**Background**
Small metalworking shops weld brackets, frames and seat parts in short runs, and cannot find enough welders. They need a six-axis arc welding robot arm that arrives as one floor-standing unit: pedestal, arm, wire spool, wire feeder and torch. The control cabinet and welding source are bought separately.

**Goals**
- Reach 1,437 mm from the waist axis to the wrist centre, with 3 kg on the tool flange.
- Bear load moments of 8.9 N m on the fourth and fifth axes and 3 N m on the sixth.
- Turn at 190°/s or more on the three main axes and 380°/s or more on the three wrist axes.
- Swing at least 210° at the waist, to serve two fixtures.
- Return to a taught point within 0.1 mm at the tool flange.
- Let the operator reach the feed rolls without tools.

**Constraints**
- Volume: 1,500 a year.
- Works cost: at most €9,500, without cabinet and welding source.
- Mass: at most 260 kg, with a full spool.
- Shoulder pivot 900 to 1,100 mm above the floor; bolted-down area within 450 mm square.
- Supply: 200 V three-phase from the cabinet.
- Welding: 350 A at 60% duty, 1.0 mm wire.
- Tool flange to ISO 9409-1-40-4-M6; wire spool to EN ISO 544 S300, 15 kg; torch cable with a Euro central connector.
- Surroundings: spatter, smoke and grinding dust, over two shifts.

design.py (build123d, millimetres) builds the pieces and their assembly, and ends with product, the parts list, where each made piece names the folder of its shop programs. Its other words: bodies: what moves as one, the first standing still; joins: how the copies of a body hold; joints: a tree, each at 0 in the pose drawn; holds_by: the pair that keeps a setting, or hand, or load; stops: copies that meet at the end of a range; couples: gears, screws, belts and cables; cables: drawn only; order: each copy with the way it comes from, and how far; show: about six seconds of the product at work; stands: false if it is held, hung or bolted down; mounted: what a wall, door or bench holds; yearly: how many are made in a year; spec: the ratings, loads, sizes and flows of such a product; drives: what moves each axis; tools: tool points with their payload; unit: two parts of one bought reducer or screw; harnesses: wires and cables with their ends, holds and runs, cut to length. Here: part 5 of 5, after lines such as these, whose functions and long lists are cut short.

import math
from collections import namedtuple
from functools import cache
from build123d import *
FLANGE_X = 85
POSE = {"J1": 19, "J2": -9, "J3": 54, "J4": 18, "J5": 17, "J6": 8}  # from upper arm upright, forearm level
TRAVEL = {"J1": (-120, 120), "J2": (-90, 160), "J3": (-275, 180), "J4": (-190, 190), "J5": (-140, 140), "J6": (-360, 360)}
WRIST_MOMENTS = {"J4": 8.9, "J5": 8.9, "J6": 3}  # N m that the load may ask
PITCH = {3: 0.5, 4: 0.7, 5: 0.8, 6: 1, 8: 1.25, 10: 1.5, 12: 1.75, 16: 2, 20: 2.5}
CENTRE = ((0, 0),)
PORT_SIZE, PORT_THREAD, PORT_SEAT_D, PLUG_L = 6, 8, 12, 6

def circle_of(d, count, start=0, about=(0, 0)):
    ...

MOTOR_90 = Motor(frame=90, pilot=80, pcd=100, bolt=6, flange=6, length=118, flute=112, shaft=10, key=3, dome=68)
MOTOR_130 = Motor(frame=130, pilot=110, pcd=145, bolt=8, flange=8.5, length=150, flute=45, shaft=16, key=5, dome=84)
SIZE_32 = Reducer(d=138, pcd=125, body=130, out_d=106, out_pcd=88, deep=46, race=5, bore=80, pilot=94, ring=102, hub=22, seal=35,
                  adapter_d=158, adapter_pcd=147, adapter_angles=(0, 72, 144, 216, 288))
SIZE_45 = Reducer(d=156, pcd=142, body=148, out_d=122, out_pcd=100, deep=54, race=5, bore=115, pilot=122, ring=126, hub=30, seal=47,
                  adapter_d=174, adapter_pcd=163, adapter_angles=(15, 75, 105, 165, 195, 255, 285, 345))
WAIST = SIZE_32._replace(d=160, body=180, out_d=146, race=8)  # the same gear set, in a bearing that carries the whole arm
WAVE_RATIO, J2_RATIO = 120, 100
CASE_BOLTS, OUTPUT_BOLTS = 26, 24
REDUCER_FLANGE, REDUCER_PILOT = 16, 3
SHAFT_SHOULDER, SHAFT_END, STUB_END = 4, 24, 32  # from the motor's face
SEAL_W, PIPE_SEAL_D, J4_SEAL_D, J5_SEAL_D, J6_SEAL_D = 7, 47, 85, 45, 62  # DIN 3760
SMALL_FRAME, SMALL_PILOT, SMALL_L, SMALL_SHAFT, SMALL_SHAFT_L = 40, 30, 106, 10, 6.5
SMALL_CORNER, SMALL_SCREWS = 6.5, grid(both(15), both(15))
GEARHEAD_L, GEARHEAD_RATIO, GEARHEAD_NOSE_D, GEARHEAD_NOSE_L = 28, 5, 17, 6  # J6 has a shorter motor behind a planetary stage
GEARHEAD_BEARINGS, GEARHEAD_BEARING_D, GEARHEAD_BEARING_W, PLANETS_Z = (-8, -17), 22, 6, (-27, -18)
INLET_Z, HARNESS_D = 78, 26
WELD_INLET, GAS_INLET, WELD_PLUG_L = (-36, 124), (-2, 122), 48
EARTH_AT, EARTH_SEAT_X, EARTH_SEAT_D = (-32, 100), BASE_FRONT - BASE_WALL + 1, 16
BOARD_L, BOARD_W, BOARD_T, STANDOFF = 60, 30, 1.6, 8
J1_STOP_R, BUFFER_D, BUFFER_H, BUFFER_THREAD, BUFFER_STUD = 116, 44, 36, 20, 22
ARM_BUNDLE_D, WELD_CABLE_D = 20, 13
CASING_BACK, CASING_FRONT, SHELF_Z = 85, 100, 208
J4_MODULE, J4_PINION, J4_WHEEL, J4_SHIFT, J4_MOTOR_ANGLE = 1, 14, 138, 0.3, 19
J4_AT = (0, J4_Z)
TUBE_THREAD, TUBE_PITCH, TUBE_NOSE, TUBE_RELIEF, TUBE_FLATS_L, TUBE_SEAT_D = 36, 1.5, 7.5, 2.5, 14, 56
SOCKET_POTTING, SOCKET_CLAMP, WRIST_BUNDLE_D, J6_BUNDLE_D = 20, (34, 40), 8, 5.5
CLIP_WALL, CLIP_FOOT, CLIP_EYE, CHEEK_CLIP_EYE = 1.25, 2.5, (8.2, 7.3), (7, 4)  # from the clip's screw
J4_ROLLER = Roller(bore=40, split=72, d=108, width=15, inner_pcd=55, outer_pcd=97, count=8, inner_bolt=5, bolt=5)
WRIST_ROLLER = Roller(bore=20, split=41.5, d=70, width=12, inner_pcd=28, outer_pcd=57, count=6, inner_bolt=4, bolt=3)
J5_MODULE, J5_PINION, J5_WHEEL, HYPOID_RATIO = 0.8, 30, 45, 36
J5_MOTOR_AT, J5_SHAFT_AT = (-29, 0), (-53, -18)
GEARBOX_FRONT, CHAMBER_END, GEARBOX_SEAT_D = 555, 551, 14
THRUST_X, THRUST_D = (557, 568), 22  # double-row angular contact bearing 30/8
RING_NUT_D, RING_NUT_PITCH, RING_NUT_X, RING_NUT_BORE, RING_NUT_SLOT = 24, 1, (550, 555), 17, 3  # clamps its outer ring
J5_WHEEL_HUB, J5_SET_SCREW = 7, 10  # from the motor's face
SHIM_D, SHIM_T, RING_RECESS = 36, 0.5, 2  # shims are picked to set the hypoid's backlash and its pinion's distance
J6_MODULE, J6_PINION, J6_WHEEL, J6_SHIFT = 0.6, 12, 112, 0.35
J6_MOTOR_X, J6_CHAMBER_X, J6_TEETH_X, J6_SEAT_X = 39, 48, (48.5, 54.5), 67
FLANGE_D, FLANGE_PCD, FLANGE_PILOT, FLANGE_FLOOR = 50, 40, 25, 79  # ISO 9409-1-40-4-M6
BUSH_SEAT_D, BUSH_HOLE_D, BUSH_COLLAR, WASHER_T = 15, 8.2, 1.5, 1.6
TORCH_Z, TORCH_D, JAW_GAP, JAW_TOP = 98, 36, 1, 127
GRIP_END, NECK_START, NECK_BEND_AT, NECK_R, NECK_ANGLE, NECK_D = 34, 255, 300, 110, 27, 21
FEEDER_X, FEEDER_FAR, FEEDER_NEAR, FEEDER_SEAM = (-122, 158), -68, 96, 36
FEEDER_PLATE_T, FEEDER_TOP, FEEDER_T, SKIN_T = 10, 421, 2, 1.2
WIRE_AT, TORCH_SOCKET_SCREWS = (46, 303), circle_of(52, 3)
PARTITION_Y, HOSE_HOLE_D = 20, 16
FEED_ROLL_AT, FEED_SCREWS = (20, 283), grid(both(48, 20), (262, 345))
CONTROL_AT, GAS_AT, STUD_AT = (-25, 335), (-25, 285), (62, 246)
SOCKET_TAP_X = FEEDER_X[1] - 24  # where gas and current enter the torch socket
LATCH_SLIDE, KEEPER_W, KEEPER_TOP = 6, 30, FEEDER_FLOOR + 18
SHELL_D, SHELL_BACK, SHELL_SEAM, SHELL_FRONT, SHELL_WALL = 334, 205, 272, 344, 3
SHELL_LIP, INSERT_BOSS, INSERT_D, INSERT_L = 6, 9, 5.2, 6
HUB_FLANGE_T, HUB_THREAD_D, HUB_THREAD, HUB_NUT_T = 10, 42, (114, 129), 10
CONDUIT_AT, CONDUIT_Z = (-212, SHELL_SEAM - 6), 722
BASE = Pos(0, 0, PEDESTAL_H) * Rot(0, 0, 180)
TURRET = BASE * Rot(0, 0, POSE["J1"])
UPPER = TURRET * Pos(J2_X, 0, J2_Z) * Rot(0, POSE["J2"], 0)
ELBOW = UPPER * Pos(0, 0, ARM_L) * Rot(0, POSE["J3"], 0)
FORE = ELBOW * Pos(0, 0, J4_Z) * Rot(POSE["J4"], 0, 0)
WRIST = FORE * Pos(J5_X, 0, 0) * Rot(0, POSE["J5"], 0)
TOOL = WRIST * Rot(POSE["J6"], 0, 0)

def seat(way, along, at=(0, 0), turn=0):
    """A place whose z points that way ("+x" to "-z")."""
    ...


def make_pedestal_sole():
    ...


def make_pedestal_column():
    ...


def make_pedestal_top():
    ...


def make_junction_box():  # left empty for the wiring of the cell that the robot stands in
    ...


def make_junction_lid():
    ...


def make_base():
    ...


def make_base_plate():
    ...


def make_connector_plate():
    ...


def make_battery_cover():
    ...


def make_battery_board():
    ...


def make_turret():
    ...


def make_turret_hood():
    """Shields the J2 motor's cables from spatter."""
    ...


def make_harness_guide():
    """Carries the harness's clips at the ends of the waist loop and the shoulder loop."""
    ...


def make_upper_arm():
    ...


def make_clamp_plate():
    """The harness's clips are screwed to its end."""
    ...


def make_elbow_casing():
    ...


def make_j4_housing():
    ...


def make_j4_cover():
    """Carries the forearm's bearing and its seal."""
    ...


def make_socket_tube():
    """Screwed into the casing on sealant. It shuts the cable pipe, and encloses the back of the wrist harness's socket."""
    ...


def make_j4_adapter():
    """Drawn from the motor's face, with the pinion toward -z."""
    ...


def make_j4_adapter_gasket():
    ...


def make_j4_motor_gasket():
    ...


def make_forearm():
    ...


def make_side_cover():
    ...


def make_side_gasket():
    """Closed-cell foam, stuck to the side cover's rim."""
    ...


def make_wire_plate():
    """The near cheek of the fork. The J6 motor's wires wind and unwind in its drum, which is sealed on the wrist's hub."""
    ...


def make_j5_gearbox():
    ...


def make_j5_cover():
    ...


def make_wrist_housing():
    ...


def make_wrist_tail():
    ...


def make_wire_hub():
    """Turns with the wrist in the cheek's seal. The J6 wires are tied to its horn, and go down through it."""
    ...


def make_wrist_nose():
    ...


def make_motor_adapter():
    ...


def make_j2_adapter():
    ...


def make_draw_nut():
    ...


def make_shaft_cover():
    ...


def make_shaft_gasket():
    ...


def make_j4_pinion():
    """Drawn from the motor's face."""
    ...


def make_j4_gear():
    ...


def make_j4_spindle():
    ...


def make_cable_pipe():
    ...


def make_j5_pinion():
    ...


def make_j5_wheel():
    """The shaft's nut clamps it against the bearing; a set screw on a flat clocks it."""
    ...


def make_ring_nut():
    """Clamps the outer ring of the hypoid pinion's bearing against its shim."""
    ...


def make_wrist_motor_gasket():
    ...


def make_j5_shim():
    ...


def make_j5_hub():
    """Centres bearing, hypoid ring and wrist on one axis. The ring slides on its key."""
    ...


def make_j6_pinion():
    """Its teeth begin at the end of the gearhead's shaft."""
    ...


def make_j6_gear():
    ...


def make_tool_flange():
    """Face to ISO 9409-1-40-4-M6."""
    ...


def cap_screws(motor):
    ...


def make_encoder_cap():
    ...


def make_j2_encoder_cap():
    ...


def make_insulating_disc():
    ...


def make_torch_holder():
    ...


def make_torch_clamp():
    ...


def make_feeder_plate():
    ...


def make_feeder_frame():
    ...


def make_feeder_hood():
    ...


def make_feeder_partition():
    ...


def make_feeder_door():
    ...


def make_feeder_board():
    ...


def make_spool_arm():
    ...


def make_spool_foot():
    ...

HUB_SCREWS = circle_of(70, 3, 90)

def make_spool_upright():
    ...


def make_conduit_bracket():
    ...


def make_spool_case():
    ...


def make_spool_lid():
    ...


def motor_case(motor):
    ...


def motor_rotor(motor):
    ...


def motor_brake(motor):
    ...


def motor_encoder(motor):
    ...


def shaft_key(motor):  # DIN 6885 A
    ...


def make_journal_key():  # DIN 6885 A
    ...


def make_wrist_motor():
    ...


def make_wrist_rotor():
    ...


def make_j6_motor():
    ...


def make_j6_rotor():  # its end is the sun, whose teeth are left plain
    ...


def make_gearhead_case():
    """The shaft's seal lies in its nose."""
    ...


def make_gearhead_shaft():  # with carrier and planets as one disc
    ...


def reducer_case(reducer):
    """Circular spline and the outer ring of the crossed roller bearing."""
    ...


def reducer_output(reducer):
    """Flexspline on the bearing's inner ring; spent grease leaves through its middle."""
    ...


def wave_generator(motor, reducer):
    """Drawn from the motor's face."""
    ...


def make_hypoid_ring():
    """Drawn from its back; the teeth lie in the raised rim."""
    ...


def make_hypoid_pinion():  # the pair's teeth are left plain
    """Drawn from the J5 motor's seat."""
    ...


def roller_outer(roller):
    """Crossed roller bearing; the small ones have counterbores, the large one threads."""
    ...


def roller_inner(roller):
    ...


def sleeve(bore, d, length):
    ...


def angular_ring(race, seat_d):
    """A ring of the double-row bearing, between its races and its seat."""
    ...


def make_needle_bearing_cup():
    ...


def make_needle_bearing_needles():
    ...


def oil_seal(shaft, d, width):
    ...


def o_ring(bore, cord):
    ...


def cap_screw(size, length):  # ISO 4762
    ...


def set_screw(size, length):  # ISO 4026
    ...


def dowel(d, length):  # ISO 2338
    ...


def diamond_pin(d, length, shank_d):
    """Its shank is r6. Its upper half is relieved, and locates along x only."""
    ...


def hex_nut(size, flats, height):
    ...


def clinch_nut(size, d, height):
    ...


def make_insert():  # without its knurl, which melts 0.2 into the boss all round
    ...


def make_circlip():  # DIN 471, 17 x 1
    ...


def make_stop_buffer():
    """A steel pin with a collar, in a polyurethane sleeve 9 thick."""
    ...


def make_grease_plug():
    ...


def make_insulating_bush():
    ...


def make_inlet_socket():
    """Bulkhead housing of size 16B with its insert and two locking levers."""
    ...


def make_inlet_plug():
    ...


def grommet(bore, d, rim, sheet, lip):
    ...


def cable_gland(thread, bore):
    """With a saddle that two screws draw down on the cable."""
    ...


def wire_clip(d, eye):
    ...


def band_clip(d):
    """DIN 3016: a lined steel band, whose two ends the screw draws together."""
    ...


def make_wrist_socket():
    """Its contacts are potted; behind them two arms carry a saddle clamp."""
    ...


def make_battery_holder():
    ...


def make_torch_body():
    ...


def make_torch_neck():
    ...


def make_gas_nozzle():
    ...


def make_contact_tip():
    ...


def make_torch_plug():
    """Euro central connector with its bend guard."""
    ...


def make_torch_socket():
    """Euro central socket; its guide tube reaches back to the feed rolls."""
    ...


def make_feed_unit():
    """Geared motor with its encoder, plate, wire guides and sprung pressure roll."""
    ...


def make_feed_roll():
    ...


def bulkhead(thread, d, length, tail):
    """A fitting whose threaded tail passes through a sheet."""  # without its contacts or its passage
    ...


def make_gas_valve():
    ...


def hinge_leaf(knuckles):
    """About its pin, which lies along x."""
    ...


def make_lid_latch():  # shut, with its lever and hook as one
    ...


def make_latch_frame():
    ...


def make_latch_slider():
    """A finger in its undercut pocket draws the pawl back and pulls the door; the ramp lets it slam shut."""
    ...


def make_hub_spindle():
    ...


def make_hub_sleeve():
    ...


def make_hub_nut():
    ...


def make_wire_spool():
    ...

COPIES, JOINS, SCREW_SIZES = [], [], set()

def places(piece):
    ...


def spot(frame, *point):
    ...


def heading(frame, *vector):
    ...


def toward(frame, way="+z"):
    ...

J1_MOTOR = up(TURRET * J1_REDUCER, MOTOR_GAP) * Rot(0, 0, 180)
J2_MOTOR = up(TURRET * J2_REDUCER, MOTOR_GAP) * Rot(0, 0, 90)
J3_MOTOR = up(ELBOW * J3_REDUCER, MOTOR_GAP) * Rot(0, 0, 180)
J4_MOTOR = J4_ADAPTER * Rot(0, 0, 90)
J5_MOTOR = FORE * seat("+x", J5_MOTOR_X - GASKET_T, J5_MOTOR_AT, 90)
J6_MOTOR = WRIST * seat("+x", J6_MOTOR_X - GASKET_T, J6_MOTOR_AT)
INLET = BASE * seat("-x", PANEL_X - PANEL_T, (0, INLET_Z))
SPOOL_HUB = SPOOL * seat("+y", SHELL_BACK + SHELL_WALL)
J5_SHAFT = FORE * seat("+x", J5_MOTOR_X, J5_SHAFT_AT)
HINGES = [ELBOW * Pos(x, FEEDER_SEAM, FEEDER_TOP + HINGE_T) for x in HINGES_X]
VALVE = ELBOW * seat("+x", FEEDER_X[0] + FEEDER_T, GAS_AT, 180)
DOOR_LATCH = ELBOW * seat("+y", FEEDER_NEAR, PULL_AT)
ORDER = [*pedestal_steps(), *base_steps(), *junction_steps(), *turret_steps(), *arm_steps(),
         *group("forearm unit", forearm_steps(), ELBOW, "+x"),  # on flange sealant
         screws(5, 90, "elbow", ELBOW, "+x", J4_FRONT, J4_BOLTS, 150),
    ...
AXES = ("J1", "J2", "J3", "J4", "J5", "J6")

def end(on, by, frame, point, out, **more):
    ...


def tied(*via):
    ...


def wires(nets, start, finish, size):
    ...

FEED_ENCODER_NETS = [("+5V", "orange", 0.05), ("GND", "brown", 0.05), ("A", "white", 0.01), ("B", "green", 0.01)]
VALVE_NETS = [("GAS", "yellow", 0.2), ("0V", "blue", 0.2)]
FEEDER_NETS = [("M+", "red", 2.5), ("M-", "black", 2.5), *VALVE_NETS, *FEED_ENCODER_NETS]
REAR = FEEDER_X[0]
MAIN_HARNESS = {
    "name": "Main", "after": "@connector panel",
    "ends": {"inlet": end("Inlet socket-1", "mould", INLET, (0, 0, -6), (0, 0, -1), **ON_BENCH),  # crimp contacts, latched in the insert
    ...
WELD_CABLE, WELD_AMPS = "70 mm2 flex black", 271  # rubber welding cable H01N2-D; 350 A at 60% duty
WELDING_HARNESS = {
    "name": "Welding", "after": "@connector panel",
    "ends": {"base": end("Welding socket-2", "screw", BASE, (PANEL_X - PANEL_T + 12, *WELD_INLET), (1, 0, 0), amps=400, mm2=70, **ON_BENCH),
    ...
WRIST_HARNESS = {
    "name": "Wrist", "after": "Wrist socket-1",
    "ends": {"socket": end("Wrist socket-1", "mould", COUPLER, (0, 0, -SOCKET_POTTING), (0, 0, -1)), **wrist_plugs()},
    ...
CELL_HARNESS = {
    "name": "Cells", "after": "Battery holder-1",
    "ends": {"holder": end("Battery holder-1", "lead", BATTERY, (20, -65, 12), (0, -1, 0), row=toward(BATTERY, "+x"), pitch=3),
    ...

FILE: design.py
EARTH_HARNESS = {
    "name": "Earth", "after": "Base-1",
    "ends": {"base": end("Base-1", "ring M4", BASE, (EARTH_SEAT_X, *EARTH_AT), (0, 0, -1), row=toward(BASE, "-x")),
             "inlet": end("Inlet socket-1", "screw", INLET, (-38, 0, -6), (0, 0, -1))},
    "runs": [["base", 135, "inlet"]], "wires": [["PE", "base.1", "inlet.1", "2.5 mm2 flex green-yellow"]],
}
FEEDER_HARNESSES = [
    {"name": "Feeder control", "after": "Gas valve-1",
     "ends": {"socket": end("Control socket-1", "lead", ELBOW, (REAR + 10, *CONTROL_AT), (1, 0, 0), row=toward(ELBOW), pitch=2.5),
              "board": {"board": "Feeder board-1", "ref": "J1"}},
     "runs": [tied("socket", 85, "board")], "wires": wires(FEEDER_NETS, "socket", "board", "AWG22")},
    {"name": "Feed motor", "after": "Gas valve-1",
     "ends": {"motor": end("Feed unit-1", "lead", ELBOW, (FEED_ROLL_AT[0], -25, FEED_ROLL_AT[1] + 31), (0, 0, 1), row=toward(ELBOW, "+x"), pitch=4),
              "board": {"board": "Feeder board-1", "ref": "J2"}},
     "runs": [{"via": ["motor", 115, "board"], "cover": "twisted"}], "wires": wires([("M+_F", "red", 2.5), ("M-", "black", 2.5)], "motor", "board", "AWG20")},
    {"name": "Feed encoder", "after": "Gas valve-1",
     "ends": {"encoder": end("Feed unit-1", "lead", ELBOW, (FEED_ROLL_AT[0], -50, FEED_ROLL_AT[1] + 31), (0, 0, 1), row=toward(ELBOW, "+x"), pitch=2),
              "board": {"board": "Feeder board-1", "ref": "J4"}},
     "runs": [{"via": ["encoder", 120, "board"], "cover": "twisted"}], "wires": wires(FEED_ENCODER_NETS, "encoder", "board", "AWG26")},
    {"name": "Valve", "after": "Gas valve-1",
     "ends": {"coil": end("Gas valve-1", "lead", VALVE, (14, 22, 20), (1, 0, 0), row=toward(VALVE, "+y"), pitch=3), "board": {"board": "Feeder board-1", "ref": "J3"}},
     "runs": [{"via": ["coil", 180, "board"], "cover": "twisted"}], "wires": wires(VALVE_NETS, "coil", "board", "AWG22")},
    {"name": "Gas hose", "after": "Gas valve-1",
     "ends": {"valve": end("Gas valve-1", "fitting", VALVE, (0, 0, 36), (0, 0, 1)),
              "socket": end("Torch socket-1", "fitting", ELBOW, (SOCKET_TAP_X, WIRE_AT[0] - 15, WIRE_AT[1]), (0, -1, 0))},
     "runs": [["valve", 280, spot(ELBOW, FEED_ROLL_AT[0], -20, 240), "socket"]], "cables": [{"kind": "PU hose", "d": 6, "from": "valve", "to": "socket"}]},
    {"name": "Welding link", "after": "Gas valve-1",
     "ends": {"bushing": end("Welding socket-1", "screw", ELBOW, (REAR + 12, *STUD_AT), (1, 0, 0), amps=400, mm2=70),
              "socket": end("Torch socket-1", "screw", ELBOW, (SOCKET_TAP_X, WIRE_AT[0], WIRE_AT[1] - 15), (0, 0, -1), amps=350, mm2=70)},
     "runs": [["bushing", 275, spot(ELBOW, 60, 55, 238), "socket"]], "wires": [["WELD", "bushing.1", "socket.1", WELD_CABLE, WELD_AMPS]]},
]
HARNESSES = [MAIN_HARNESS, WELDING_HARNESS, WRIST_HARNESS, CELL_HARNESS, EARTH_HARNESS, *FEEDER_HARNESSES]


# ======== The welding wire runs in liners, like a Bowden cable: from the spool to the feeder, and on to the torch
def through(body, frame, point, way):
    return [body, spot(frame, *point), heading(frame, *way)]


CONDUIT = [through("turret", TURRET, (*CONDUIT_AT, CONDUIT_Z + 42), (0, 0, 1)),
           through("turret", TURRET, (-260, 275, 880), (-0.65, 0.05, 0.75)),
           through("turret", TURRET, (-495, 180, 1010), (-0.9, -0.4, 0.1)),
           through("turret", TURRET, (-680, 55, 1090), (-0.35, -0.65, 0.65)),
           through("elbow", TURRET, (-170, -30, 1450), (0.9, 0.45, -0.1)),
           through("elbow", ELBOW, (FEEDER_X[0] - 42, *WIRE_AT), (1, 0, 0.3))]

TORCH_CABLE = [through("elbow", ELBOW, (FEEDER_X[1] + 134, *WIRE_AT), (1, 0, -0.3)),
               through("elbow", ELBOW, (345, 58, 255), (0.6, 0.3, -0.75)),
               through("elbow", TURRET, (462, 130, 966), (-0.6, 0.3, -0.7)),
               through("forearm", TURRET, (345, 145, 785), (0, 0, -1)),
               through("forearm", TURRET, (462, 130, 697), (1, -0.1, 0.1)),
               through("forearm", TURRET, (650, 80, 783), (0.9, -0.4, 0.12)),
               through("flange", TOOL, (GRIP_END, 0, TORCH_Z), (1, 0, 0))]
SLEEVES = [(20, CONDUIT[:2]), (18, CONDUIT[2:4]), (23, TORCH_CABLE[:2])]  # bend guard and wear sleeve of the conduit, bend guard of the torch cable
LINERS = [{"d": d, "finish": "black rubber", "through": points} for d, points in ((12, CONDUIT), (18, TORCH_CABLE), *SLEEVES)]

SEAM = [(22, 30, -10, 65, -61, -61), (10, 23, 0, 49, -57, -55), (-5, 19, 6, 30, -53, -48), (-22, 18, 8, 6, -50, -39), (-39, 20, 4, -18, -48, -29)]
SHOW = [{"move": dict(zip(AXES, SEAM[0])), "seconds": 1},
        *[{"move": {**dict(zip(AXES, pose)), "wire feed": 200 * k, "spool": 30 * k}, "seconds": 0.65, "steady": True} for k, pose in enumerate(SEAM[1:], 1)],
        {"move": dict(zip(AXES, (-105, 5, -35, -60, 30, 100))), "seconds": 1.3},
        {"move": dict.fromkeys(AXES, 0), "seconds": 1.3}]

# ======== Parts list
YELLOW, GREY, BLACK, BLUE, WHITE, RED = "#e9c93c paint", "#474b49 paint", "#222326 paint", "#3f4c5c paint", "#dcddd2 paint", "#d22a42 plastic"
GEAR_STEEL = "case-hardening steel 16MnCr5"
SERVO_130 = "AC servo motor, 130 frame, 200 V 2.4 kW 9 A, 6.3 N m, 3600 rpm, with oil seal, spring brake and absolute encoder"
SERVO_90 = "AC servo motor, 90 frame, 200 V 0.5 kW 3 A, 1.6 N m, 5000 rpm, with oil seal, spring brake and absolute encoder"
SERVO_40 = "AC servo motor, 40 frame, 200 V 150 W 1.4 A, 0.48 N m, 6000 rpm, shaft bored 6 H7 with a cross pin for a slotted shank pinion, with oil seal, spring brake and absolute encoder"
GEARMOTOR_40 = ("AC servo gearmotor, 40 frame, 200 V 50 W 0.6 A, 0.16 N m, 6000 rpm, with spring brake, absolute encoder and planetary gearbox 5 to 1; "
                "its sealed output shaft, bored 6 H7 with a cross pin, runs in two 6900 bearings and bears 400 N at the pinion")
WAVE_45 = "strain wave reducer, size 45, 100 to 1, 459 N m, housed to order with a crossed roller bearing of 127 pitch, static 76 kN"
WAVE_32 = "strain wave reducer, size 32, 120 to 1, 178 N m, housed to order with a crossed roller bearing of 111 pitch, static 65 kN, tilt 580 N m running and 3600 static"
WAVE_WAIST = "strain wave reducer, size 32, 120 to 1, 178 N m, housed to order with a crossed roller bearing of 154 pitch, static 135 kN, tilt 1127 N m running"
WRIST_BEARING = "bolted crossed roller bearing 20 x 70 x 12, static 8.35 kN"
HYPOID = "hypoid reducer gear set, lapped pair, 72 and 2 teeth, offset 18"
ANGULAR = "double-row angular contact ball bearing 30/8, 8 x 22 x 11"
NEEDLES = "drawn cup needle bearing HK1010, 10 x 14 x 10"
HEAVY_DUTY = "heavy-duty connector, size 16B, bulkhead housing and hood, 72 crimp contacts and earth, 250 V 10 A"
TORCH = "air-cooled robot MIG torch with keyway, 350 A"
FEED = "two-roll wire feed unit, insulated from its mounting, with gear motor 24 V 60 W, 3 N m, 170 rpm, and 5 V quadrature encoder"
HINGE = "polyamide hinge 40 x 40"
HUB = "spool hub 50 with drive pin, friction brake and hand nut"
LATCH = "snap-in flush slide latch 24 x 44, sprung shut"


def made(folder, material, finish=None, **more):
    return {"folder": folder, "material": material, **({"finish": finish} if finish else {}), **more}


def bought(name, finish=None, grams=None, threads=None, **more):
    return {key: value for key, value in {"bought": name, "finish": finish, "grams": grams, "threads": threads, **more}.items() if value}


def threads(size, mouth, end, points=CENTRE, male=False, pitch=None):
    return [{"male": male, "d": size, "pitch": pitch or PITCH[size], "from": [*point, mouth], "to": [*point, end]} for point in points]


def thread_along_x(size, pitch, mouth, end, at):
    return [{"male": False, "d": size, "pitch": pitch, "from": [mouth, *at], "to": [end, *at]}]


def copies(piece, shape):
    return [place * shape for place in places(piece)]


def hinge(name, on, moves, frame, way="+z", **more):
    return {"name": name, "type": "hinge", "on": on, "moves": moves, "at": spot(frame, 0, 0, 0), "axis": toward(frame, way), **more}


def robot_axis(name, on, moves, frame, way):
    return hinge(name, on, moves, frame, way, range=[end - POSE[name] for end in TRAVEL[name]])


def drive(joint, motor, rotor, rated, peak, speed):
    return {"joint": joint, "by": [motor, rotor], "rated": rated, "peak": peak, "speed": speed, "brake": True}


if __name__ == "__main__":
    assembly = Compound(children=[
        *copies("Pedestal sole", make_pedestal_sole()),  # Pedestal sole
        *copies("Pedestal column", make_pedestal_column()),  # Pedestal column
        *copies("Pedestal top", make_pedestal_top()),  # Pedestal top
        *copies("Junction box", make_junction_box()),  # Junction box
        *copies("Junction lid", make_junction_lid()),  # Junction lid
        *copies("Base", make_base()),  # Base
        *copies("Base plate", make_base_plate()),  # Base plate
        *copies("Connector plate", make_connector_plate()),  # Connector plate
        *copies("Battery cover", make_battery_cover()),  # Battery cover
        *copies("Battery board", make_battery_board()),  # Battery board
        *copies("Turret", make_turret()),  # Turret
        *copies("Turret hood", make_turret_hood()),  # Turret hood
        *copies("Harness guide", make_harness_guide()),  # Harness guide
        *copies("Upper arm", make_upper_arm()),  # Upper arm
        *copies("Clamp plate", make_clamp_plate()),  # Clamp plate
        *copies("Elbow casing", make_elbow_casing()),  # Elbow casing
        *copies("J4 housing", make_j4_housing()),  # J4 housing
        *copies("J4 cover", make_j4_cover()),  # J4 cover
        *copies("Socket tube", make_socket_tube()),  # Socket tube
        *copies("J4 adapter", make_j4_adapter()),  # J4 adapter
        *copies("J4 adapter gasket", make_j4_adapter_gasket()),  # J4 adapter gasket
        *copies("J4 motor gasket", make_j4_motor_gasket()),  # J4 motor gasket
        *copies("Forearm", make_forearm()),  # Forearm
        *copies("Side cover", make_side_cover()),  # Side cover
        *copies("Wire plate", make_wire_plate()),  # Wire plate
        *copies("J5 gearbox", make_j5_gearbox()),  # J5 gearbox
        *copies("J5 cover", make_j5_cover()),  # J5 cover
        *copies("Wrist housing", make_wrist_housing()),  # Wrist housing
        *copies("Wrist tail", make_wrist_tail()),  # Wrist tail
        *copies("Wrist nose", make_wrist_nose()),  # Wrist nose
        *copies("Motor adapter", make_motor_adapter()),  # Motor adapter
        *copies("J2 adapter", make_j2_adapter()),  # J2 adapter
        *copies("Draw nut", make_draw_nut()),  # Draw nut
        *copies("Shaft cover", make_shaft_cover()),  # Shaft cover
        *copies("Shaft gasket", make_shaft_gasket()),  # Shaft gasket
        *copies("J4 pinion", make_j4_pinion()),  # J4 pinion
        *copies("J4 gear", make_j4_gear()),  # J4 gear
        *copies("J4 spindle", make_j4_spindle()),  # J4 spindle
        *copies("Cable pipe", make_cable_pipe()),  # Cable pipe
        *copies("J5 pinion", make_j5_pinion()),  # J5 pinion
        *copies("J5 wheel", make_j5_wheel()),  # J5 wheel
        *copies("J5 shim", make_j5_shim()),  # J5 shim
        *copies("J5 hub", make_j5_hub()),  # J5 hub
        *copies("J6 pinion", make_j6_pinion()),  # J6 pinion
        *copies("J6 gear", make_j6_gear()),  # J6 gear
        *copies("Tool flange", make_tool_flange()),  # Tool flange
        *copies("Encoder cap", make_encoder_cap()),  # Encoder cap
        *copies("J2 encoder cap", make_j2_encoder_cap()),  # J2 encoder cap
        *copies("Insulating disc", make_insulating_disc()),  # Insulating disc
        *copies("Torch holder", make_torch_holder()),  # Torch holder
        *copies("Torch clamp", make_torch_clamp()),  # Torch clamp
        *copies("Feeder plate", make_feeder_plate()),  # Feeder plate
        *copies("Feeder frame", make_feeder_frame()),  # Feeder frame
        *copies("Feeder hood", make_feeder_hood()),  # Feeder hood
        *copies("Feeder partition", make_feeder_partition()),  # Feeder partition
        *copies("Feeder door", make_feeder_door()),  # Feeder door
        *copies("Feeder board", make_feeder_board()),  # Feeder board
        *copies("Spool arm", make_spool_arm()),  # Spool arm
        *copies("Spool upright", make_spool_upright()),  # Spool upright
        *copies("Conduit bracket", make_conduit_bracket()),  # Conduit bracket
        *copies("Spool case", make_spool_case()),  # Spool case
        *copies("Spool lid", make_spool_lid()),  # Spool lid
        *copies("Spool foot", make_spool_foot()),  # Spool foot
        *copies("Side gasket", make_side_gasket()),  # Side gasket
        *copies("Wrist motor gasket", make_wrist_motor_gasket()),  # Wrist motor gasket
        *copies("Wire hub", make_wire_hub()),  # Wire hub
        *copies("Ring nut", make_ring_nut()),  # Ring nut
        *copies("Motor 90", motor_case(MOTOR_90)),  # Motor 90
        *copies("Rotor 90", motor_rotor(MOTOR_90)),  # Rotor 90
        *copies("Brake 90", motor_brake(MOTOR_90)),  # Brake 90
        *copies("Encoder 90", motor_encoder(MOTOR_90)),  # Encoder 90
        *copies("Key 90", shaft_key(MOTOR_90)),  # Key 90
        *copies("Motor 130", motor_case(MOTOR_130)),  # Motor 130
        *copies("Rotor 130", motor_rotor(MOTOR_130)),  # Rotor 130
        *copies("Brake 130", motor_brake(MOTOR_130)),  # Brake 130
        *copies("Encoder 130", motor_encoder(MOTOR_130)),  # Encoder 130
        *copies("Key 130", shaft_key(MOTOR_130)),  # Key 130
        *copies("Waist reducer case", reducer_case(WAIST)),  # Waist reducer case
        *copies("Waist reducer output", reducer_output(WAIST)),  # Waist reducer output
        *copies("Waist wave generator", wave_generator(MOTOR_90, WAIST)),  # Waist wave generator
        *copies("Reducer case 32", reducer_case(SIZE_32)),  # Reducer case 32
        *copies("Reducer output 32", reducer_output(SIZE_32)),  # Reducer output 32
        *copies("Wave generator 32", wave_generator(MOTOR_90, SIZE_32)),  # Wave generator 32
        *copies("Reducer case 45", reducer_case(SIZE_45)),  # Reducer case 45
        *copies("Reducer output 45", reducer_output(SIZE_45)),  # Reducer output 45
        *copies("Wave generator 45", wave_generator(MOTOR_130, SIZE_45)),  # Wave generator 45
        *copies("Wrist motor", make_wrist_motor()),  # Wrist motor
        *copies("Wrist rotor", make_wrist_rotor()),  # Wrist rotor
        *copies("J6 motor", make_j6_motor()),  # J6 motor
        *copies("J6 rotor", make_j6_rotor()),  # J6 rotor
        *copies("Gearhead case", make_gearhead_case()),  # Gearhead case
        *copies("Gearhead shaft", make_gearhead_shaft()),  # Gearhead shaft
        *copies("Gearhead bearing outer ring", sleeve(13.9, GEARHEAD_BEARING_D, GEARHEAD_BEARING_W)),  # Gearhead bearing outer ring
        *copies("Gearhead bearing inner ring", sleeve(SMALL_SHAFT, 13.8, GEARHEAD_BEARING_W)),  # Gearhead bearing inner ring
        *copies("Hypoid ring", make_hypoid_ring()),  # Hypoid ring
        *copies("Hypoid pinion", make_hypoid_pinion()),  # Hypoid pinion
        *copies("J4 bearing outer ring", roller_outer(J4_ROLLER)),  # J4 bearing outer ring
        *copies("J4 bearing inner ring", roller_inner(J4_ROLLER)),  # J4 bearing inner ring
        *copies("Wrist bearing outer ring", roller_outer(WRIST_ROLLER)),  # Wrist bearing outer ring
        *copies("Wrist bearing inner ring", roller_inner(WRIST_ROLLER)),  # Wrist bearing inner ring
        *copies("Thrust bearing outer ring", angular_ring(15.1, THRUST_D)),  # Thrust bearing outer ring
        *copies("Thrust bearing inner ring", angular_ring(15, 8)),  # Thrust bearing inner ring
        *copies("Needle bearing cup", make_needle_bearing_cup()),  # Needle bearing cup
        *copies("Needle bearing needles", make_needle_bearing_needles()),  # Needle bearing needles
        *copies("Bearing 6903 outer ring", sleeve(21.3, 30, 7)),  # Bearing 6903 outer ring
        *copies("Bearing 6903 inner ring", sleeve(17, 21.2, 7)),  # Bearing 6903 inner ring
        *copies("Oil seal 22", oil_seal(22, 35, 7)),  # Oil seal 22
        *copies("Oil seal 30", oil_seal(30, 47, 7)),  # Oil seal 30
        *copies("Oil seal 35", oil_seal(35, 45, 5)),  # Oil seal 35
        *copies("Oil seal 50", oil_seal(50, 62, 7)),  # Oil seal 50
        *copies("Oil seal 70", oil_seal(70, 85, 8)),  # Oil seal 70
        *copies("O-ring G75", o_ring(74.4, 3.1)),  # O-ring G75
        *copies("O-ring G80", o_ring(79.4, 3.1)),  # O-ring G80
        *copies("O-ring G110", o_ring(109.4, 3.1)),  # O-ring G110
        *copies("O-ring 56", o_ring(56, 2)),  # O-ring 56
        *copies("O-ring 69", o_ring(69, 1.5)),  # O-ring 69
        *copies("O-ring 102", o_ring(102, 2)),  # O-ring 102
        *copies("O-ring 126", o_ring(126, 2)),  # O-ring 126
        *copies("Sealing washer", sleeve(4.1, 7.2, 1)),  # Sealing washer
        *copies("Set screw", set_screw(3, 4)),  # Set screw
        *copies("Pinion shim", sleeve(16, THRUST_D - 0.1, SHIM_T)),  # Pinion shim
        *copies("Journal key", make_journal_key()),  # Journal key
        *copies("Circlip", make_circlip()),  # Circlip
        *copies("Dowel 4x10", dowel(4, 10)),  # Dowel 4x10
        *copies("Dowel 4x14", dowel(4, 14)),  # Dowel 4x14
        *copies("Dowel 6x12", dowel(6, 12)),  # Dowel 6x12
        *copies("Dowel 10x20", dowel(10, 20)),  # Dowel 10x20
        *copies("Diamond pin", diamond_pin(10, 20, 10.025)),  # Diamond pin
        *copies("Diamond pin 4x14", diamond_pin(4, 14, 4.02)),  # Diamond pin 4x14
        *copies("Nut M16", hex_nut(16, 24, 14.8)),  # Nut M16
        *copies("Lid latch", make_lid_latch()),  # Lid latch
        *copies("Insert M4", make_insert()),  # Insert M4
        *copies("Washer M6", sleeve(6.4, 12, WASHER_T)),  # Washer M6
        *copies("Thin nut M6", hex_nut(6, 10, 3)),  # Thin nut M6
        *copies("Thin nut M12", hex_nut(12, 17, 4)),  # Thin nut M12
        *copies("Thin nut M16", hex_nut(16, 21, 4)),  # Thin nut M16
        *copies("Thin nut M25", hex_nut(25, 30, 4)),  # Thin nut M25
        *copies("Thin nut M28", hex_nut(28, 34, 4)),  # Thin nut M28
        *copies("Thin nut M40", hex_nut(40, 46, 5)),  # Thin nut M40
        *copies("Stop buffer", make_stop_buffer()),  # Stop buffer
        *copies("Grease plug", make_grease_plug()),  # Grease plug
        *copies("Board spacer", sleeve(3, 6, STANDOFF)),  # Board spacer
        *copies("Clinch nut M3", clinch_nut(3, 6.3, 1.5)),  # Clinch nut M3
        *copies("Clinch nut M4", clinch_nut(4, 7.9, 2)),  # Clinch nut M4
        *copies("Case spacer", sleeve(6.4, 10, SHELL_WALL)),  # Case spacer
        *copies("Insulating bush", make_insulating_bush()),  # Insulating bush
        *copies("Inlet socket", make_inlet_socket()),  # Inlet socket
        *copies("Inlet plug", make_inlet_plug()),  # Inlet plug
        *copies("Harness gland", cable_gland(40, HARNESS_D)),  # Harness gland
        *copies("Welding gland", cable_gland(25, 13.4)),  # Welding gland
        *copies("Hose grommet", grommet(12, HOSE_HOLE_D, 21, FEEDER_T, 2)),  # Hose grommet
        *copies("Wire clip", wire_clip(WRIST_BUNDLE_D, CLIP_EYE)),  # Wire clip
        *copies("Loop clip", wire_clip(J6_BUNDLE_D, CHEEK_CLIP_EYE)),  # Loop clip
        *copies("Band clip 13", band_clip(WELD_CABLE_D)),  # Band clip 13
        *copies("Band clip 20", band_clip(ARM_BUNDLE_D)),  # Band clip 20
        *copies("Band clip 26", band_clip(HARNESS_D)),  # Band clip 26
        *copies("Battery holder", make_battery_holder()),  # Battery holder
        *copies("D cell", sleeve(0, 34.2, 61.5)),  # D cell
        *copies("Torch body", make_torch_body()),  # Torch body
        *copies("Torch neck", make_torch_neck()),  # Torch neck
        *copies("Gas nozzle", make_gas_nozzle()),  # Gas nozzle
        *copies("Contact tip", make_contact_tip()),  # Contact tip
        *copies("Torch plug", make_torch_plug()),  # Torch plug
        *copies("Torch socket", make_torch_socket()),  # Torch socket
        *copies("Feed unit", make_feed_unit()),  # Feed unit
        *copies("Feed roll", make_feed_roll()),  # Feed roll
        *copies("Conduit fitting", bulkhead(12, 17, 42, 10)),  # Conduit fitting
        *copies("Control socket", bulkhead(16, 17, 14, 10)),  # Control socket
        *copies("Welding socket", bulkhead(28, 26, WELD_PLUG_L, 12)),  # Welding socket
        *copies("Wrist socket", make_wrist_socket()),  # Wrist socket
        *copies("Gas union", bulkhead(12, 12, 16, 12)),  # Gas union
        *copies("Gas valve", make_gas_valve()),  # Gas valve
        *copies("Hinge fixed leaf", hinge_leaf([(-20, -10.1), (10.1, 20)])),  # Hinge fixed leaf
        *copies("Hinge moving leaf", hinge_leaf([(-10, 10)])),  # Hinge moving leaf
        *copies("Latch frame", make_latch_frame()),  # Latch frame
        *copies("Latch slider", make_latch_slider()),  # Latch slider
        *copies("Hub spindle", make_hub_spindle()),  # Hub spindle
        *copies("Hub sleeve", make_hub_sleeve()),  # Hub sleeve
        *copies("Hub nut", make_hub_nut()),  # Hub nut
        *copies("Wire spool", make_wire_spool()),  # Wire spool
        *copies("Screw M3x5", cap_screw(3, 5)),  # Screw M3x5
        *copies("Screw M3x6", cap_screw(3, 6)),  # Screw M3x6
        *copies("Screw M3x8", cap_screw(3, 8)),  # Screw M3x8
        *copies("Screw M3x10", cap_screw(3, 10)),  # Screw M3x10
        *copies("Screw M3x14", cap_screw(3, 14)),  # Screw M3x14
        *copies("Screw M3x20", cap_screw(3, 20)),  # Screw M3x20
        *copies("Screw M4x8", cap_screw(4, 8)),  # Screw M4x8
        *copies("Screw M4x10", cap_screw(4, 10)),  # Screw M4x10
        *copies("Screw M4x12", cap_screw(4, 12)),  # Screw M4x12
        *copies("Screw M4x14", cap_screw(4, 14)),  # Screw M4x14
        *copies("Screw M4x16", cap_screw(4, 16)),  # Screw M4x16
        *copies("Screw M4x20", cap_screw(4, 20)),  # Screw M4x20
        *copies("Screw M4x25", cap_screw(4, 25)),  # Screw M4x25
        *copies("Screw M4x35", cap_screw(4, 35)),  # Screw M4x35
        *copies("Screw M4x45", cap_screw(4, 45)),  # Screw M4x45
        *copies("Screw M5x12", cap_screw(5, 12)),  # Screw M5x12
        *copies("Screw M5x16", cap_screw(5, 16)),  # Screw M5x16
        *copies("Screw M5x20", cap_screw(5, 20)),  # Screw M5x20
        *copies("Screw M5x25", cap_screw(5, 25)),  # Screw M5x25
        *copies("Screw M5x30", cap_screw(5, 30)),  # Screw M5x30
        *copies("Screw M5x35", cap_screw(5, 35)),  # Screw M5x35
        *copies("Screw M5x55", cap_screw(5, 55)),  # Screw M5x55
        *copies("Screw M5x90", cap_screw(5, 90)),  # Screw M5x90
        *copies("Screw M6x10", cap_screw(6, 10)),  # Screw M6x10
        *copies("Screw M6x12", cap_screw(6, 12)),  # Screw M6x12
        *copies("Screw M6x14", cap_screw(6, 14)),  # Screw M6x14
        *copies("Screw M6x16", cap_screw(6, 16)),  # Screw M6x16
        *copies("Screw M6x20", cap_screw(6, 20)),  # Screw M6x20
        *copies("Screw M6x25", cap_screw(6, 25)),  # Screw M6x25
        *copies("Screw M8x20", cap_screw(8, 20)),  # Screw M8x20
        *copies("Screw M8x25", cap_screw(8, 25)),  # Screw M8x25
        *copies("Screw M10x35", cap_screw(10, 35)),  # Screw M10x35
        *copies("Screw M12x30", cap_screw(12, 30)),  # Screw M12x30
        *copies("Screw M16x55", cap_screw(16, 55)),  # Screw M16x55
    ])

product = {
    "name": "Six-axis arc welding robot",
    "yearly": 1500,
    "pieces": {
        "Pedestal sole": made("pedestal_sole", "mild steel S235", BLUE),
        "Pedestal column": made("pedestal_column", "mild steel S235", BLUE),
        "Pedestal top": made("pedestal_top", "mild steel S235", BLUE),
        "Junction box": made("junction_box", "steel DC01", WHITE),
        "Junction lid": made("junction_lid", "steel DC01", WHITE),
        "Base": made("base", "cast iron", GREY),
        "Base plate": made("base_plate", "cast iron", GREY),
        "Connector plate": made("connector_plate", "mild steel S235", GREY),
        "Battery cover": made("battery_cover", "ABS", "#4a504e plastic"),
        "Battery board": made("battery_board", "FR4"),
        "Turret": made("turret", "cast iron", YELLOW),
        "Turret hood": made("turret_hood", "structural steel S355", YELLOW),
        "Harness guide": made("harness_guide", "mild steel S235", BLACK),
        "Upper arm": made("upper_arm", "cast iron", YELLOW),
        "Clamp plate": made("clamp_plate", "structural steel S355", YELLOW),
        "Elbow casing": made("elbow_casing", "aluminium A356", YELLOW, threads=thread_along_x(TUBE_THREAD, TUBE_PITCH, CASING_BACK, CASING_FRONT - SEAL_W, J4_AT)),
        "J4 housing": made("j4_housing", "aluminium A356", YELLOW),
        "J4 cover": made("j4_cover", "aluminium A356", YELLOW),
        "Socket tube": made("socket_tube", "aluminium 6061-T6", BLACK, threads=threads(TUBE_THREAD, CASING_BACK + TUBE_RELIEF, CASING_BACK + TUBE_NOSE, male=True, pitch=TUBE_PITCH)),
        "J4 adapter": made("j4_adapter", "aluminium 6061-T6", "aluminium"),
        "J4 adapter gasket": made("j4_adapter_gasket", "card", "#6f7a66 plastic"),  # hard, oil-proof gasket fibre
        "J4 motor gasket": made("j4_motor_gasket", "card", "#6f7a66 plastic"),
        "Forearm": made("forearm", "aluminium A356", YELLOW),
        "Side cover": made("side_cover", "aluminium A356", YELLOW),
        "Wire plate": made("wire_plate", "aluminium A356", YELLOW),
        "J5 gearbox": made("j5_gearbox", "aluminium A356", YELLOW, threads=thread_along_x(RING_NUT_D, RING_NUT_PITCH, CHAMBER_END, RING_NUT_X[1] + 1.5, J5_SHAFT_AT)),
        "J5 cover": made("j5_cover", "aluminium 6061-T6", YELLOW),
        "Wrist housing": made("wrist_housing", "aluminium A356", YELLOW),
        "Wrist tail": made("wrist_tail", "aluminium A356", YELLOW),
        "Wrist nose": made("wrist_nose", "aluminium 6061-T6", YELLOW),
        "Motor adapter": made("motor_adapter", "aluminium 6061-T6", "#55565a paint"),
        "J2 adapter": made("j2_adapter", "aluminium 6061-T6", "#55565a paint"),
        "Draw nut": made("draw_nut", "steel C45", "steel"),
        "Shaft cover": made("shaft_cover", "steel C45", "steel"),
        "Shaft gasket": made("shaft_gasket", "rubber NBR", "black rubber"),
        "J4 pinion": made("j4_pinion", GEAR_STEEL, "steel"),
        "J4 gear": made("j4_gear", GEAR_STEEL, "steel"),
        "J4 spindle": made("j4_spindle", "steel C45", "blackened steel"),
        "Cable pipe": made("cable_pipe", "steel C45", "steel"),
        "J5 pinion": made("j5_pinion", GEAR_STEEL, "steel"),
        "J5 wheel": made("j5_wheel", GEAR_STEEL, "steel"),
        "J5 shim": made("j5_shim", "steel DC01", "steel"),
        "J5 hub": made("j5_hub", "steel C45", "steel"),
        "J6 pinion": made("j6_pinion", GEAR_STEEL, "steel"),
        "J6 gear": made("j6_gear", GEAR_STEEL, "steel"),
        "Tool flange": made("tool_flange", "steel C45", "blackened steel"),
        "Encoder cap": made("encoder_cap", "ABS", RED),
        "J2 encoder cap": made("j2_encoder_cap", "ABS", RED),
        "Insulating disc": made("insulating_disc", "phenolic laminate", "black plastic"),
        "Torch holder": made("torch_holder", "aluminium 6061-T6", "aluminium"),
        "Torch clamp": made("torch_clamp", "aluminium 6061-T6", "aluminium"),
        "Feeder plate": made("feeder_plate", "aluminium 6061-T6", BLACK),
        "Feeder frame": made("feeder_frame", "steel DC01", BLACK),
        "Feeder hood": made("feeder_hood", "steel DC01", BLACK),
        "Feeder partition": made("feeder_partition", "steel DC01", BLACK),
        "Feeder door": made("feeder_door", "steel DC01", YELLOW),
        "Feeder board": made("feeder_board", "FR4"),
        "Spool arm": made("spool_arm", "structural steel S355", GREY),
        "Spool upright": made("spool_upright", "structural steel S355", GREY),
        "Conduit bracket": made("conduit_bracket", "structural steel S355", BLACK),
        "Spool case": made("spool_case", "PP", "#1d1f22 plastic"),
        "Spool lid": made("spool_lid", "PP", "#1d1f22 plastic"),
        "Spool foot": made("spool_foot", "structural steel S355", GREY),
        "Side gasket": made("side_gasket", "foam", "black rubber"),  # closed-cell, self-adhesive
        "Wrist motor gasket": made("wrist_motor_gasket", "card", "#6f7a66 plastic"),
        "Wire hub": made("wire_hub", "steel C45", "steel"),
        "Ring nut": made("ring_nut", "steel C45", "steel", threads=threads(RING_NUT_D, *RING_NUT_X, male=True, pitch=RING_NUT_PITCH)),
        "Motor 90": bought(SERVO_90, BLACK, 2000, threads(3, MOTOR_90.length, MOTOR_90.length - 8, cap_screws(MOTOR_90))),
        "Rotor 90": bought(SERVO_90, "steel", 620, threads(6, -SHAFT_END, -STUB_END, male=True)),
        "Brake 90": bought(SERVO_90, "steel", 420),
        "Encoder 90": bought(SERVO_90, "black plastic", 160),
        "Key 90": bought("motor shaft key 3 x 3 x 12, round ends", "steel"),
        "Motor 130": bought(SERVO_130, BLACK, 5300, threads(3, MOTOR_130.length, MOTOR_130.length - 8, cap_screws(MOTOR_130))),
        "Rotor 130": bought(SERVO_130, "steel", 1700, threads(6, -SHAFT_END, -STUB_END, male=True)),
        "Brake 130": bought(SERVO_130, "steel", 900),
        "Encoder 130": bought(SERVO_130, "black plastic", 160),
        "Key 130": bought("motor shaft key 5 x 5 x 12, round ends", "steel"),
        "Waist reducer case": bought(WAVE_WAIST, "blackened steel", 3300, threads(5, 0, -REDUCER_FLANGE, circle_of(WAIST.pcd, CASE_BOLTS))),
        "Waist reducer output": bought(WAVE_WAIST, "steel", 3500, threads(5, -WAIST.deep, 14 - WAIST.deep, circle_of(WAIST.out_pcd, OUTPUT_BOLTS))),
        "Waist wave generator": bought(WAVE_WAIST, "steel", 400),
        "Reducer case 32": bought(WAVE_32, "blackened steel", 1950, threads(5, 0, -REDUCER_FLANGE, circle_of(SIZE_32.pcd, CASE_BOLTS))),
        "Reducer output 32": bought(WAVE_32, "steel", 1400, threads(5, -SIZE_32.deep, 14 - SIZE_32.deep, circle_of(SIZE_32.out_pcd, OUTPUT_BOLTS))),
        "Wave generator 32": bought(WAVE_32, "steel", 400),
        "Reducer case 45": bought(WAVE_45, "blackened steel", 3000, threads(5, 0, -REDUCER_FLANGE, circle_of(SIZE_45.pcd, CASE_BOLTS))),
        "Reducer output 45": bought(WAVE_45, "steel", 2000, threads(5, -SIZE_45.deep, 14 - SIZE_45.deep, circle_of(SIZE_45.out_pcd, OUTPUT_BOLTS))),
        "Wave generator 45": bought(WAVE_45, "steel", 1100),
        "Wrist motor": bought(SERVO_40, BLACK, 620, threads(3, 0, -9, SMALL_SCREWS)),
        "Wrist rotor": bought(SERVO_40, "steel", 140),
        "J6 motor": bought(GEARMOTOR_40, BLACK, 420),
        "J6 rotor": bought(GEARMOTOR_40, "steel", 85),
        "Gearhead case": bought(GEARMOTOR_40, "steel", 215, threads(3, 0, -9, SMALL_SCREWS)),
        "Gearhead shaft": bought(GEARMOTOR_40, "steel", 55),
        "Gearhead bearing outer ring": bought(GEARMOTOR_40, "steel", 6),
        "Gearhead bearing inner ring": bought(GEARMOTOR_40, "steel", 3),
        "Hypoid ring": bought(HYPOID, "steel", 260),
        "Hypoid pinion": bought(HYPOID, "steel", 58, threads(6, J5_WHEEL_HUB + 1.2, 3.6, male=True)),
        "J4 bearing outer ring": bought("bolted crossed roller bearing 40 x 108 x 15, outer ring tapped, made to order", "steel", 530, threads(5, J4_ROLLER.width, 0, circle_of(J4_ROLLER.outer_pcd, J4_ROLLER.count))),
        "J4 bearing inner ring": bought("bolted crossed roller bearing 40 x 108 x 15, outer ring tapped, made to order", "steel", 330),
        "Wrist bearing outer ring": bought(WRIST_BEARING, "steel", 205),
        "Wrist bearing inner ring": bought(WRIST_BEARING, "steel", 85),
        "Thrust bearing outer ring": bought(ANGULAR, "steel", 13),
        "Thrust bearing inner ring": bought(ANGULAR, "steel", 7),
        "Needle bearing cup": bought(NEEDLES, "steel", 2.25),
        "Needle bearing needles": bought(NEEDLES, "steel", 1.84),
        "Bearing 6903 outer ring": bought("BEARING 6903"),
        "Bearing 6903 inner ring": bought("BEARING 6903"),
        "Oil seal 22": bought("rotary shaft seal 22 x 35 x 7, type A, nbr", "black rubber", material="rubber NBR"),
        "Oil seal 30": bought("rotary shaft seal 30 x 47 x 7, type A, nbr", "black rubber", material="rubber NBR"),
        "Oil seal 35": bought("rotary shaft seal 35 x 45 x 5, type A, nbr", "black rubber", material="rubber NBR"),
        "Oil seal 50": bought("rotary shaft seal 50 x 62 x 7, type A, nbr", "black rubber", material="rubber NBR"),
        "Oil seal 70": bought("rotary shaft seal 70 x 85 x 8, type A, nbr", "black rubber", material="rubber NBR"),
        "O-ring G75": bought("ORING 74.4x3.1"),
        "O-ring G80": bought("ORING 79.4x3.1"),
        "O-ring G110": bought("ORING 109.4x3.1"),
        "O-ring 56": bought("ORING 56x2"),
        "O-ring 69": bought("ORING 69x1.5"),
        "O-ring 102": bought("ORING 102x2"),
        "O-ring 126": bought("ORING 126x2"),
        "Sealing washer": bought("bonded sealing washer M4, 4.1 x 7.2 x 1", "steel"),
        "Set screw": bought("ISO4026 M3x4"),
        "Pinion shim": bought("shim ring DIN 988 16 x 22 x 0.5", "steel", 0.7),
        "Journal key": bought("parallel key DIN 6885 A 5 x 5 x 14", "steel", 2.5),
        "Circlip": bought("shaft circlip DIN 471 17 x 1", "blackened steel", flexible=True),
        "Dowel 4x10": bought("ISO2338 4x10"),
        "Dowel 4x14": bought("ISO2338 4x14"),
        "Dowel 6x12": bought("ISO2338 6x12"),
        "Dowel 10x20": bought("ISO2338 10x20"),
        "Diamond pin": bought("diamond dowel pin 10 x 20, hardened and ground, shank r6", "steel", 10),
        "Diamond pin 4x14": bought("diamond dowel pin 4 x 14, hardened and ground, shank r6", "steel", 1.1),
        "Nut M16": bought("ISO4032 M16"),
        "Lid latch": bought("plastic draw latch 68 x 30", "black plastic", 22),
        "Insert M4": bought("heat-set threaded insert M4, 6 long, for a 5.2 hole", "brass", 0.5, threads(4, 0, -INSERT_L)),
        "Washer M6": bought("ISO7089 M6"),
        "Thin nut M6": bought("ISO4035 M6"),
        "Thin nut M12": bought("panel nut M12x1", "brass", 4, threads(12, 0, 4, pitch=1)),
        "Thin nut M16": bought("panel nut M16x1", "brass", 6, threads(16, 0, 4, pitch=1)),
        "Thin nut M25": bought("gland nut M25x1.5", "brass", 9, threads(25, 0, 4, pitch=1.5)),
        "Thin nut M28": bought("panel nut M28x1", "brass", 13, threads(28, 0, 4, pitch=1)),
        "Thin nut M40": bought("gland nut M40x1.5", "brass", 24, threads(40, 0, 5, pitch=1.5)),
        "Stop buffer": bought("stop buffer 44 x 36: polyurethane sleeve on a 26 mm pin of 42CrMo4, with collar and M20 stud, class 10.9", "#e0bd3a plastic", 270,
                              threads(BUFFER_THREAD, 0, -BUFFER_STUD, male=True)),
        "Grease plug": bought("screw plug M6 with sealing collar", "blackened steel", 3, threads(PORT_SIZE, 0, -PLUG_L, male=True)),
        "Board spacer": bought("aluminium round spacer M3 x 8, threaded, outside 6", "aluminium", 0.5, threads(3, STANDOFF, 0)),
        "Clinch nut M3": bought("CLINCH M3"),
        "Clinch nut M4": bought("CLINCH M4"),
        "Case spacer": bought("steel spacer sleeve 6.4 x 10 x 3", "zinc steel", 1),
        "Insulating bush": bought("insulating shoulder bush M6, epoxy-glass laminate G-11", "#b5b878 plastic", 1),
        "Inlet socket": bought(HEAVY_DUTY, "#8d9294 paint", 190),
        "Inlet plug": bought(HEAVY_DUTY, "#8d9294 paint", 280),
        "Harness gland": bought("cable gland M40x1.5 with saddle clamp, for 20 to 28 mm", "steel", 150, threads(40, 0, -10, male=True, pitch=1.5)),
        "Welding gland": bought("polyamide cable gland M25x1.5 with saddle clamp, for 11 to 17 mm", "black plastic", 22, threads(25, 0, -10, male=True, pitch=1.5)),
        "Hose grommet": bought("rubber grommet for a 16 mm hole, 16 x 12, 2 mm panel", "black rubber", material="rubber"),
        "Wire clip": bought("cable clip (P-clip) 8, nylon", "black plastic", 0.5, material="PA6"),
        "Loop clip": bought("cable clip (P-clip) 5.5, nylon", "black plastic", 0.4, material="PA6"),
        **{f"Band clip {d}": bought(f"cushioned steel cable clamp (P-clip) DIN 3016, {d} x 15, for M6", "blackened steel", grams)
           for d, grams in ((WELD_CABLE_D, 10), (ARM_BUNDLE_D, 14), (HARNESS_D, 17))},
        "Battery holder": bought("battery holder 4 x D with spring clips and leads, 6 V", "black plastic", 60, material="PP"),
        "D cell": bought("alkaline cell LR20 (D), 1.5 V", "steel", 140),
        "Torch body": bought(TORCH, "#2a2b2d plastic", 380),
        "Torch neck": bought(TORCH, "#1d1f22 plastic", 260),
        "Gas nozzle": bought(TORCH, "#77736a paint", 90),
        "Contact tip": bought(TORCH, "copper", 40),
        "Torch plug": bought("Euro central plug of the torch cable, 350 A", "#2a2b2d plastic", 260, threads(34, 6, 16, pitch=2)),
        "Torch socket": bought("Euro central socket with insulating flange, 350 A", "#2a2b2d plastic", 220, threads(34, 6, 16, male=True, pitch=2)),

        "Feed unit": bought(FEED, "aluminium", 1400),
        "Feed roll": bought(FEED, "steel", 130),
        "Conduit fitting": bought("insulated wire conduit quick coupling M12x1", "steel", 45, threads(12, 0, -10, male=True, pitch=1)),
        "Control socket": bought("circular connector M17, 8 pins, screened, panel, 60 V, 7 A", "steel", 30, threads(16, 0, -10, male=True, pitch=1)),
        "Welding socket": bought("insulated welding cable coupling 35-70, panel socket and plug with strain relief boot, 400 A", "black plastic", 160, threads(28, 0, -12, male=True, pitch=1)),
        "Wrist socket": bought("circular flange socket with gasket, shell 16, 26 contacts, potted, with cable clamp, 600 V 7.5 A", "aluminium", 45),
        "Gas union": bought("push-in bulkhead union for 6 mm hose, M12x1", "brass", 20, threads(12, 0, -12, male=True, pitch=1)),
        "Gas valve": bought("shielding gas solenoid valve 24 V 5 W, bulkhead M12x1", "brass", 130, threads(12, 0, -16, male=True, pitch=1)),
        "Hinge fixed leaf": bought(HINGE, "black plastic", 9),
        "Hinge moving leaf": bought(HINGE, "black plastic", 7),
        "Latch frame": bought(LATCH, "black plastic", 6, material="ABS"),
        "Latch slider": bought(LATCH, "black plastic", 3, material="ABS"),
        "Hub spindle": bought(HUB, "steel", 720, threads(6, 0, HUB_FLANGE_T, [(u, -v) for u, v in HUB_SCREWS])),
        "Hub sleeve": bought(HUB, "black plastic", 180, threads(HUB_THREAD_D, *HUB_THREAD[::-1], male=True, pitch=2)),
        "Hub nut": bought(HUB, "black plastic", 30, threads(HUB_THREAD_D, 0, HUB_NUT_T, pitch=2)),
        "Wire spool": bought("spool S300 with 15 kg of 1.0 mm welding wire", "copper", 15700),
        **{f"Screw M{size}x{length}": bought(f"ISO4762 M{size}x{length}", "blackened steel") for size, length in sorted(SCREW_SIZES)},
    },
    "bodies": {body: [copy.name for copy in COPIES if copy.body == body] for body in dict.fromkeys(copy.body for copy in COPIES)},
    "joins": JOINS,
    "joints": [
        robot_axis("J1", "base", "turret", TURRET, "+z"),
        robot_axis("J2", "turret", "upper arm", UPPER, "+y"),
        robot_axis("J3", "upper arm", "elbow", ELBOW, "+y"),
        robot_axis("J4", "elbow", "forearm", FORE, "+x"),
        robot_axis("J5", "forearm", "wrist", WRIST, "+y"),
        robot_axis("J6", "wrist", "flange", TOOL * Pos(J6_SEAT_X, 0, 0), "+x"),
        hinge("J1 rotor", "turret", "J1 rotor", J1_MOTOR),
        hinge("J2 rotor", "turret", "J2 rotor", J2_MOTOR),
        hinge("J3 rotor", "elbow", "J3 rotor", J3_MOTOR),
        hinge("J4 rotor", "elbow", "J4 rotor", J4_MOTOR, "-z"),
        hinge("J5 shaft", "forearm", "J5 shaft", J5_SHAFT),
        hinge("J5 rotor", "forearm", "J5 rotor", J5_MOTOR),
        hinge("J6 shaft", "wrist", "J6 shaft", J6_MOTOR),
        hinge("J6 rotor", "wrist", "J6 rotor", J6_MOTOR),
        hinge("wire feed", "elbow", "feed roll", ELBOW * seat("+y", PARTITION_Y, FEED_ROLL_AT)),
        hinge("spool", "turret", "spool", SPOOL_HUB, holds_by=["Hub spindle-1", "Hub sleeve-1"]),  # the wire pulls it round against its brake
        hinge("feeder door", "elbow", "door", HINGES[0], "+x", range=[0, 180], holds_by="hand", after={"door latch": LATCH_SLIDE}),
        {"name": "door latch", "type": "slide", "on": "door", "moves": "latch", "at": spot(DOOR_LATCH, 0, 0, -5), "axis": toward(DOOR_LATCH, "-y"),
         "range": [0, LATCH_SLIDE], "holds_by": ["Latch frame-1", "Latch slider-1"]},
    ],
    "stops": [{"joint": "feeder door", "at": 0, "between": ["Feeder door-1", "Feeder frame-1"]},
              {"joint": "feeder door", "at": 180, "between": ["Hinge moving leaf-1", "Hinge fixed leaf-1"]},
              *({"joint": "door latch", "at": at, "between": ["Latch slider-1", "Latch frame-1"]} for at in (0, LATCH_SLIDE))],
    "couples": [
        {"follows": "J1 rotor", "drive": "J1", "ratio": WAVE_RATIO, "between": ["Waist wave generator-1", "Waist reducer output-1"], "unit": True},
        {"follows": "J2 rotor", "drive": "J2", "ratio": -J2_RATIO, "between": ["Wave generator 45-1", "Reducer output 45-1"], "unit": True},
        {"follows": "J3 rotor", "drive": "J3", "ratio": WAVE_RATIO, "between": ["Wave generator 32-1", "Reducer output 32-1"], "unit": True},
        {"follows": "J4 rotor", "drive": "J4", "ratio": -J4_WHEEL / J4_PINION, "between": ["J4 pinion-1", "J4 gear-1"]},
        {"follows": "J5 shaft", "drive": "J5", "ratio": HYPOID_RATIO, "between": ["Hypoid pinion-1", "Hypoid ring-1"], "unit": True},  # a matched pair with no case of its own
        {"follows": "J5 rotor", "drive": "J5 shaft", "ratio": -J5_WHEEL / J5_PINION, "between": ["J5 pinion-1", "J5 wheel-1"]},
        {"follows": "J6 shaft", "drive": "J6", "ratio": -J6_WHEEL / J6_PINION, "between": ["J6 pinion-1", "J6 gear-1"]},
        {"follows": "J6 rotor", "drive": "J6 shaft", "ratio": GEARHEAD_RATIO, "between": ["J6 rotor-1", "Gearhead shaft-1"], "unit": True},
    ],
    "drives": [  # motor torque x ratio x efficiency (strain wave 0.75, hypoid 0.7, spur and planetary 0.96), within the gears' rating; J6 less 0.3 N m for its seal
        drive("J1", "Motor 90-1", "Rotor 90-1", 144, 430, 225),
        drive("J2", "Motor 130-1", "Rotor 130-1", 459, 800, 215),
        drive("J3", "Motor 90-2", "Rotor 90-2", 144, 430, 225),
        drive("J4", "Motor 90-3", "Rotor 90-3", 15, 45, 425),
        drive("J5", "Wrist motor-1", "Wrist rotor-1", 17, 50, 425),
        drive("J6", "J6 motor-1", "J6 rotor-1", 4, 12, 625),
        {"joint": "wire feed", "by": ["Feed unit-1", "Feed roll-1"], "rated": 3, "peak": 6, "speed": 1020},
    ],
    "tools": [{"on": "Tool flange-1", "at": spot(TOOL, FLANGE_X, 0, 0), "payload_kg": 3}],
    "harnesses": HARNESSES,
    "cables": LINERS,
    "order": ORDER,
    "show": SHOW,
    "stands": False,
    "mounted": ["Pedestal sole-1"],  # by four M16 floor anchors
    # The bare robot weighs 145 kg; pedestal and box (58), spool set (22), feeder (8) and torch (2) are estimates.
    "spec": {"grams": 235000, "volts": 200, "mates": [["Tool flange-1", f"PCD {FLANGE_PCD}"]],
             "loads": [{"on": "Tool flange-1", "newtons": 30}, *({"joint": axis, "newton_metres": moment} for axis, moment in WRIST_MOMENTS.items())]},
}
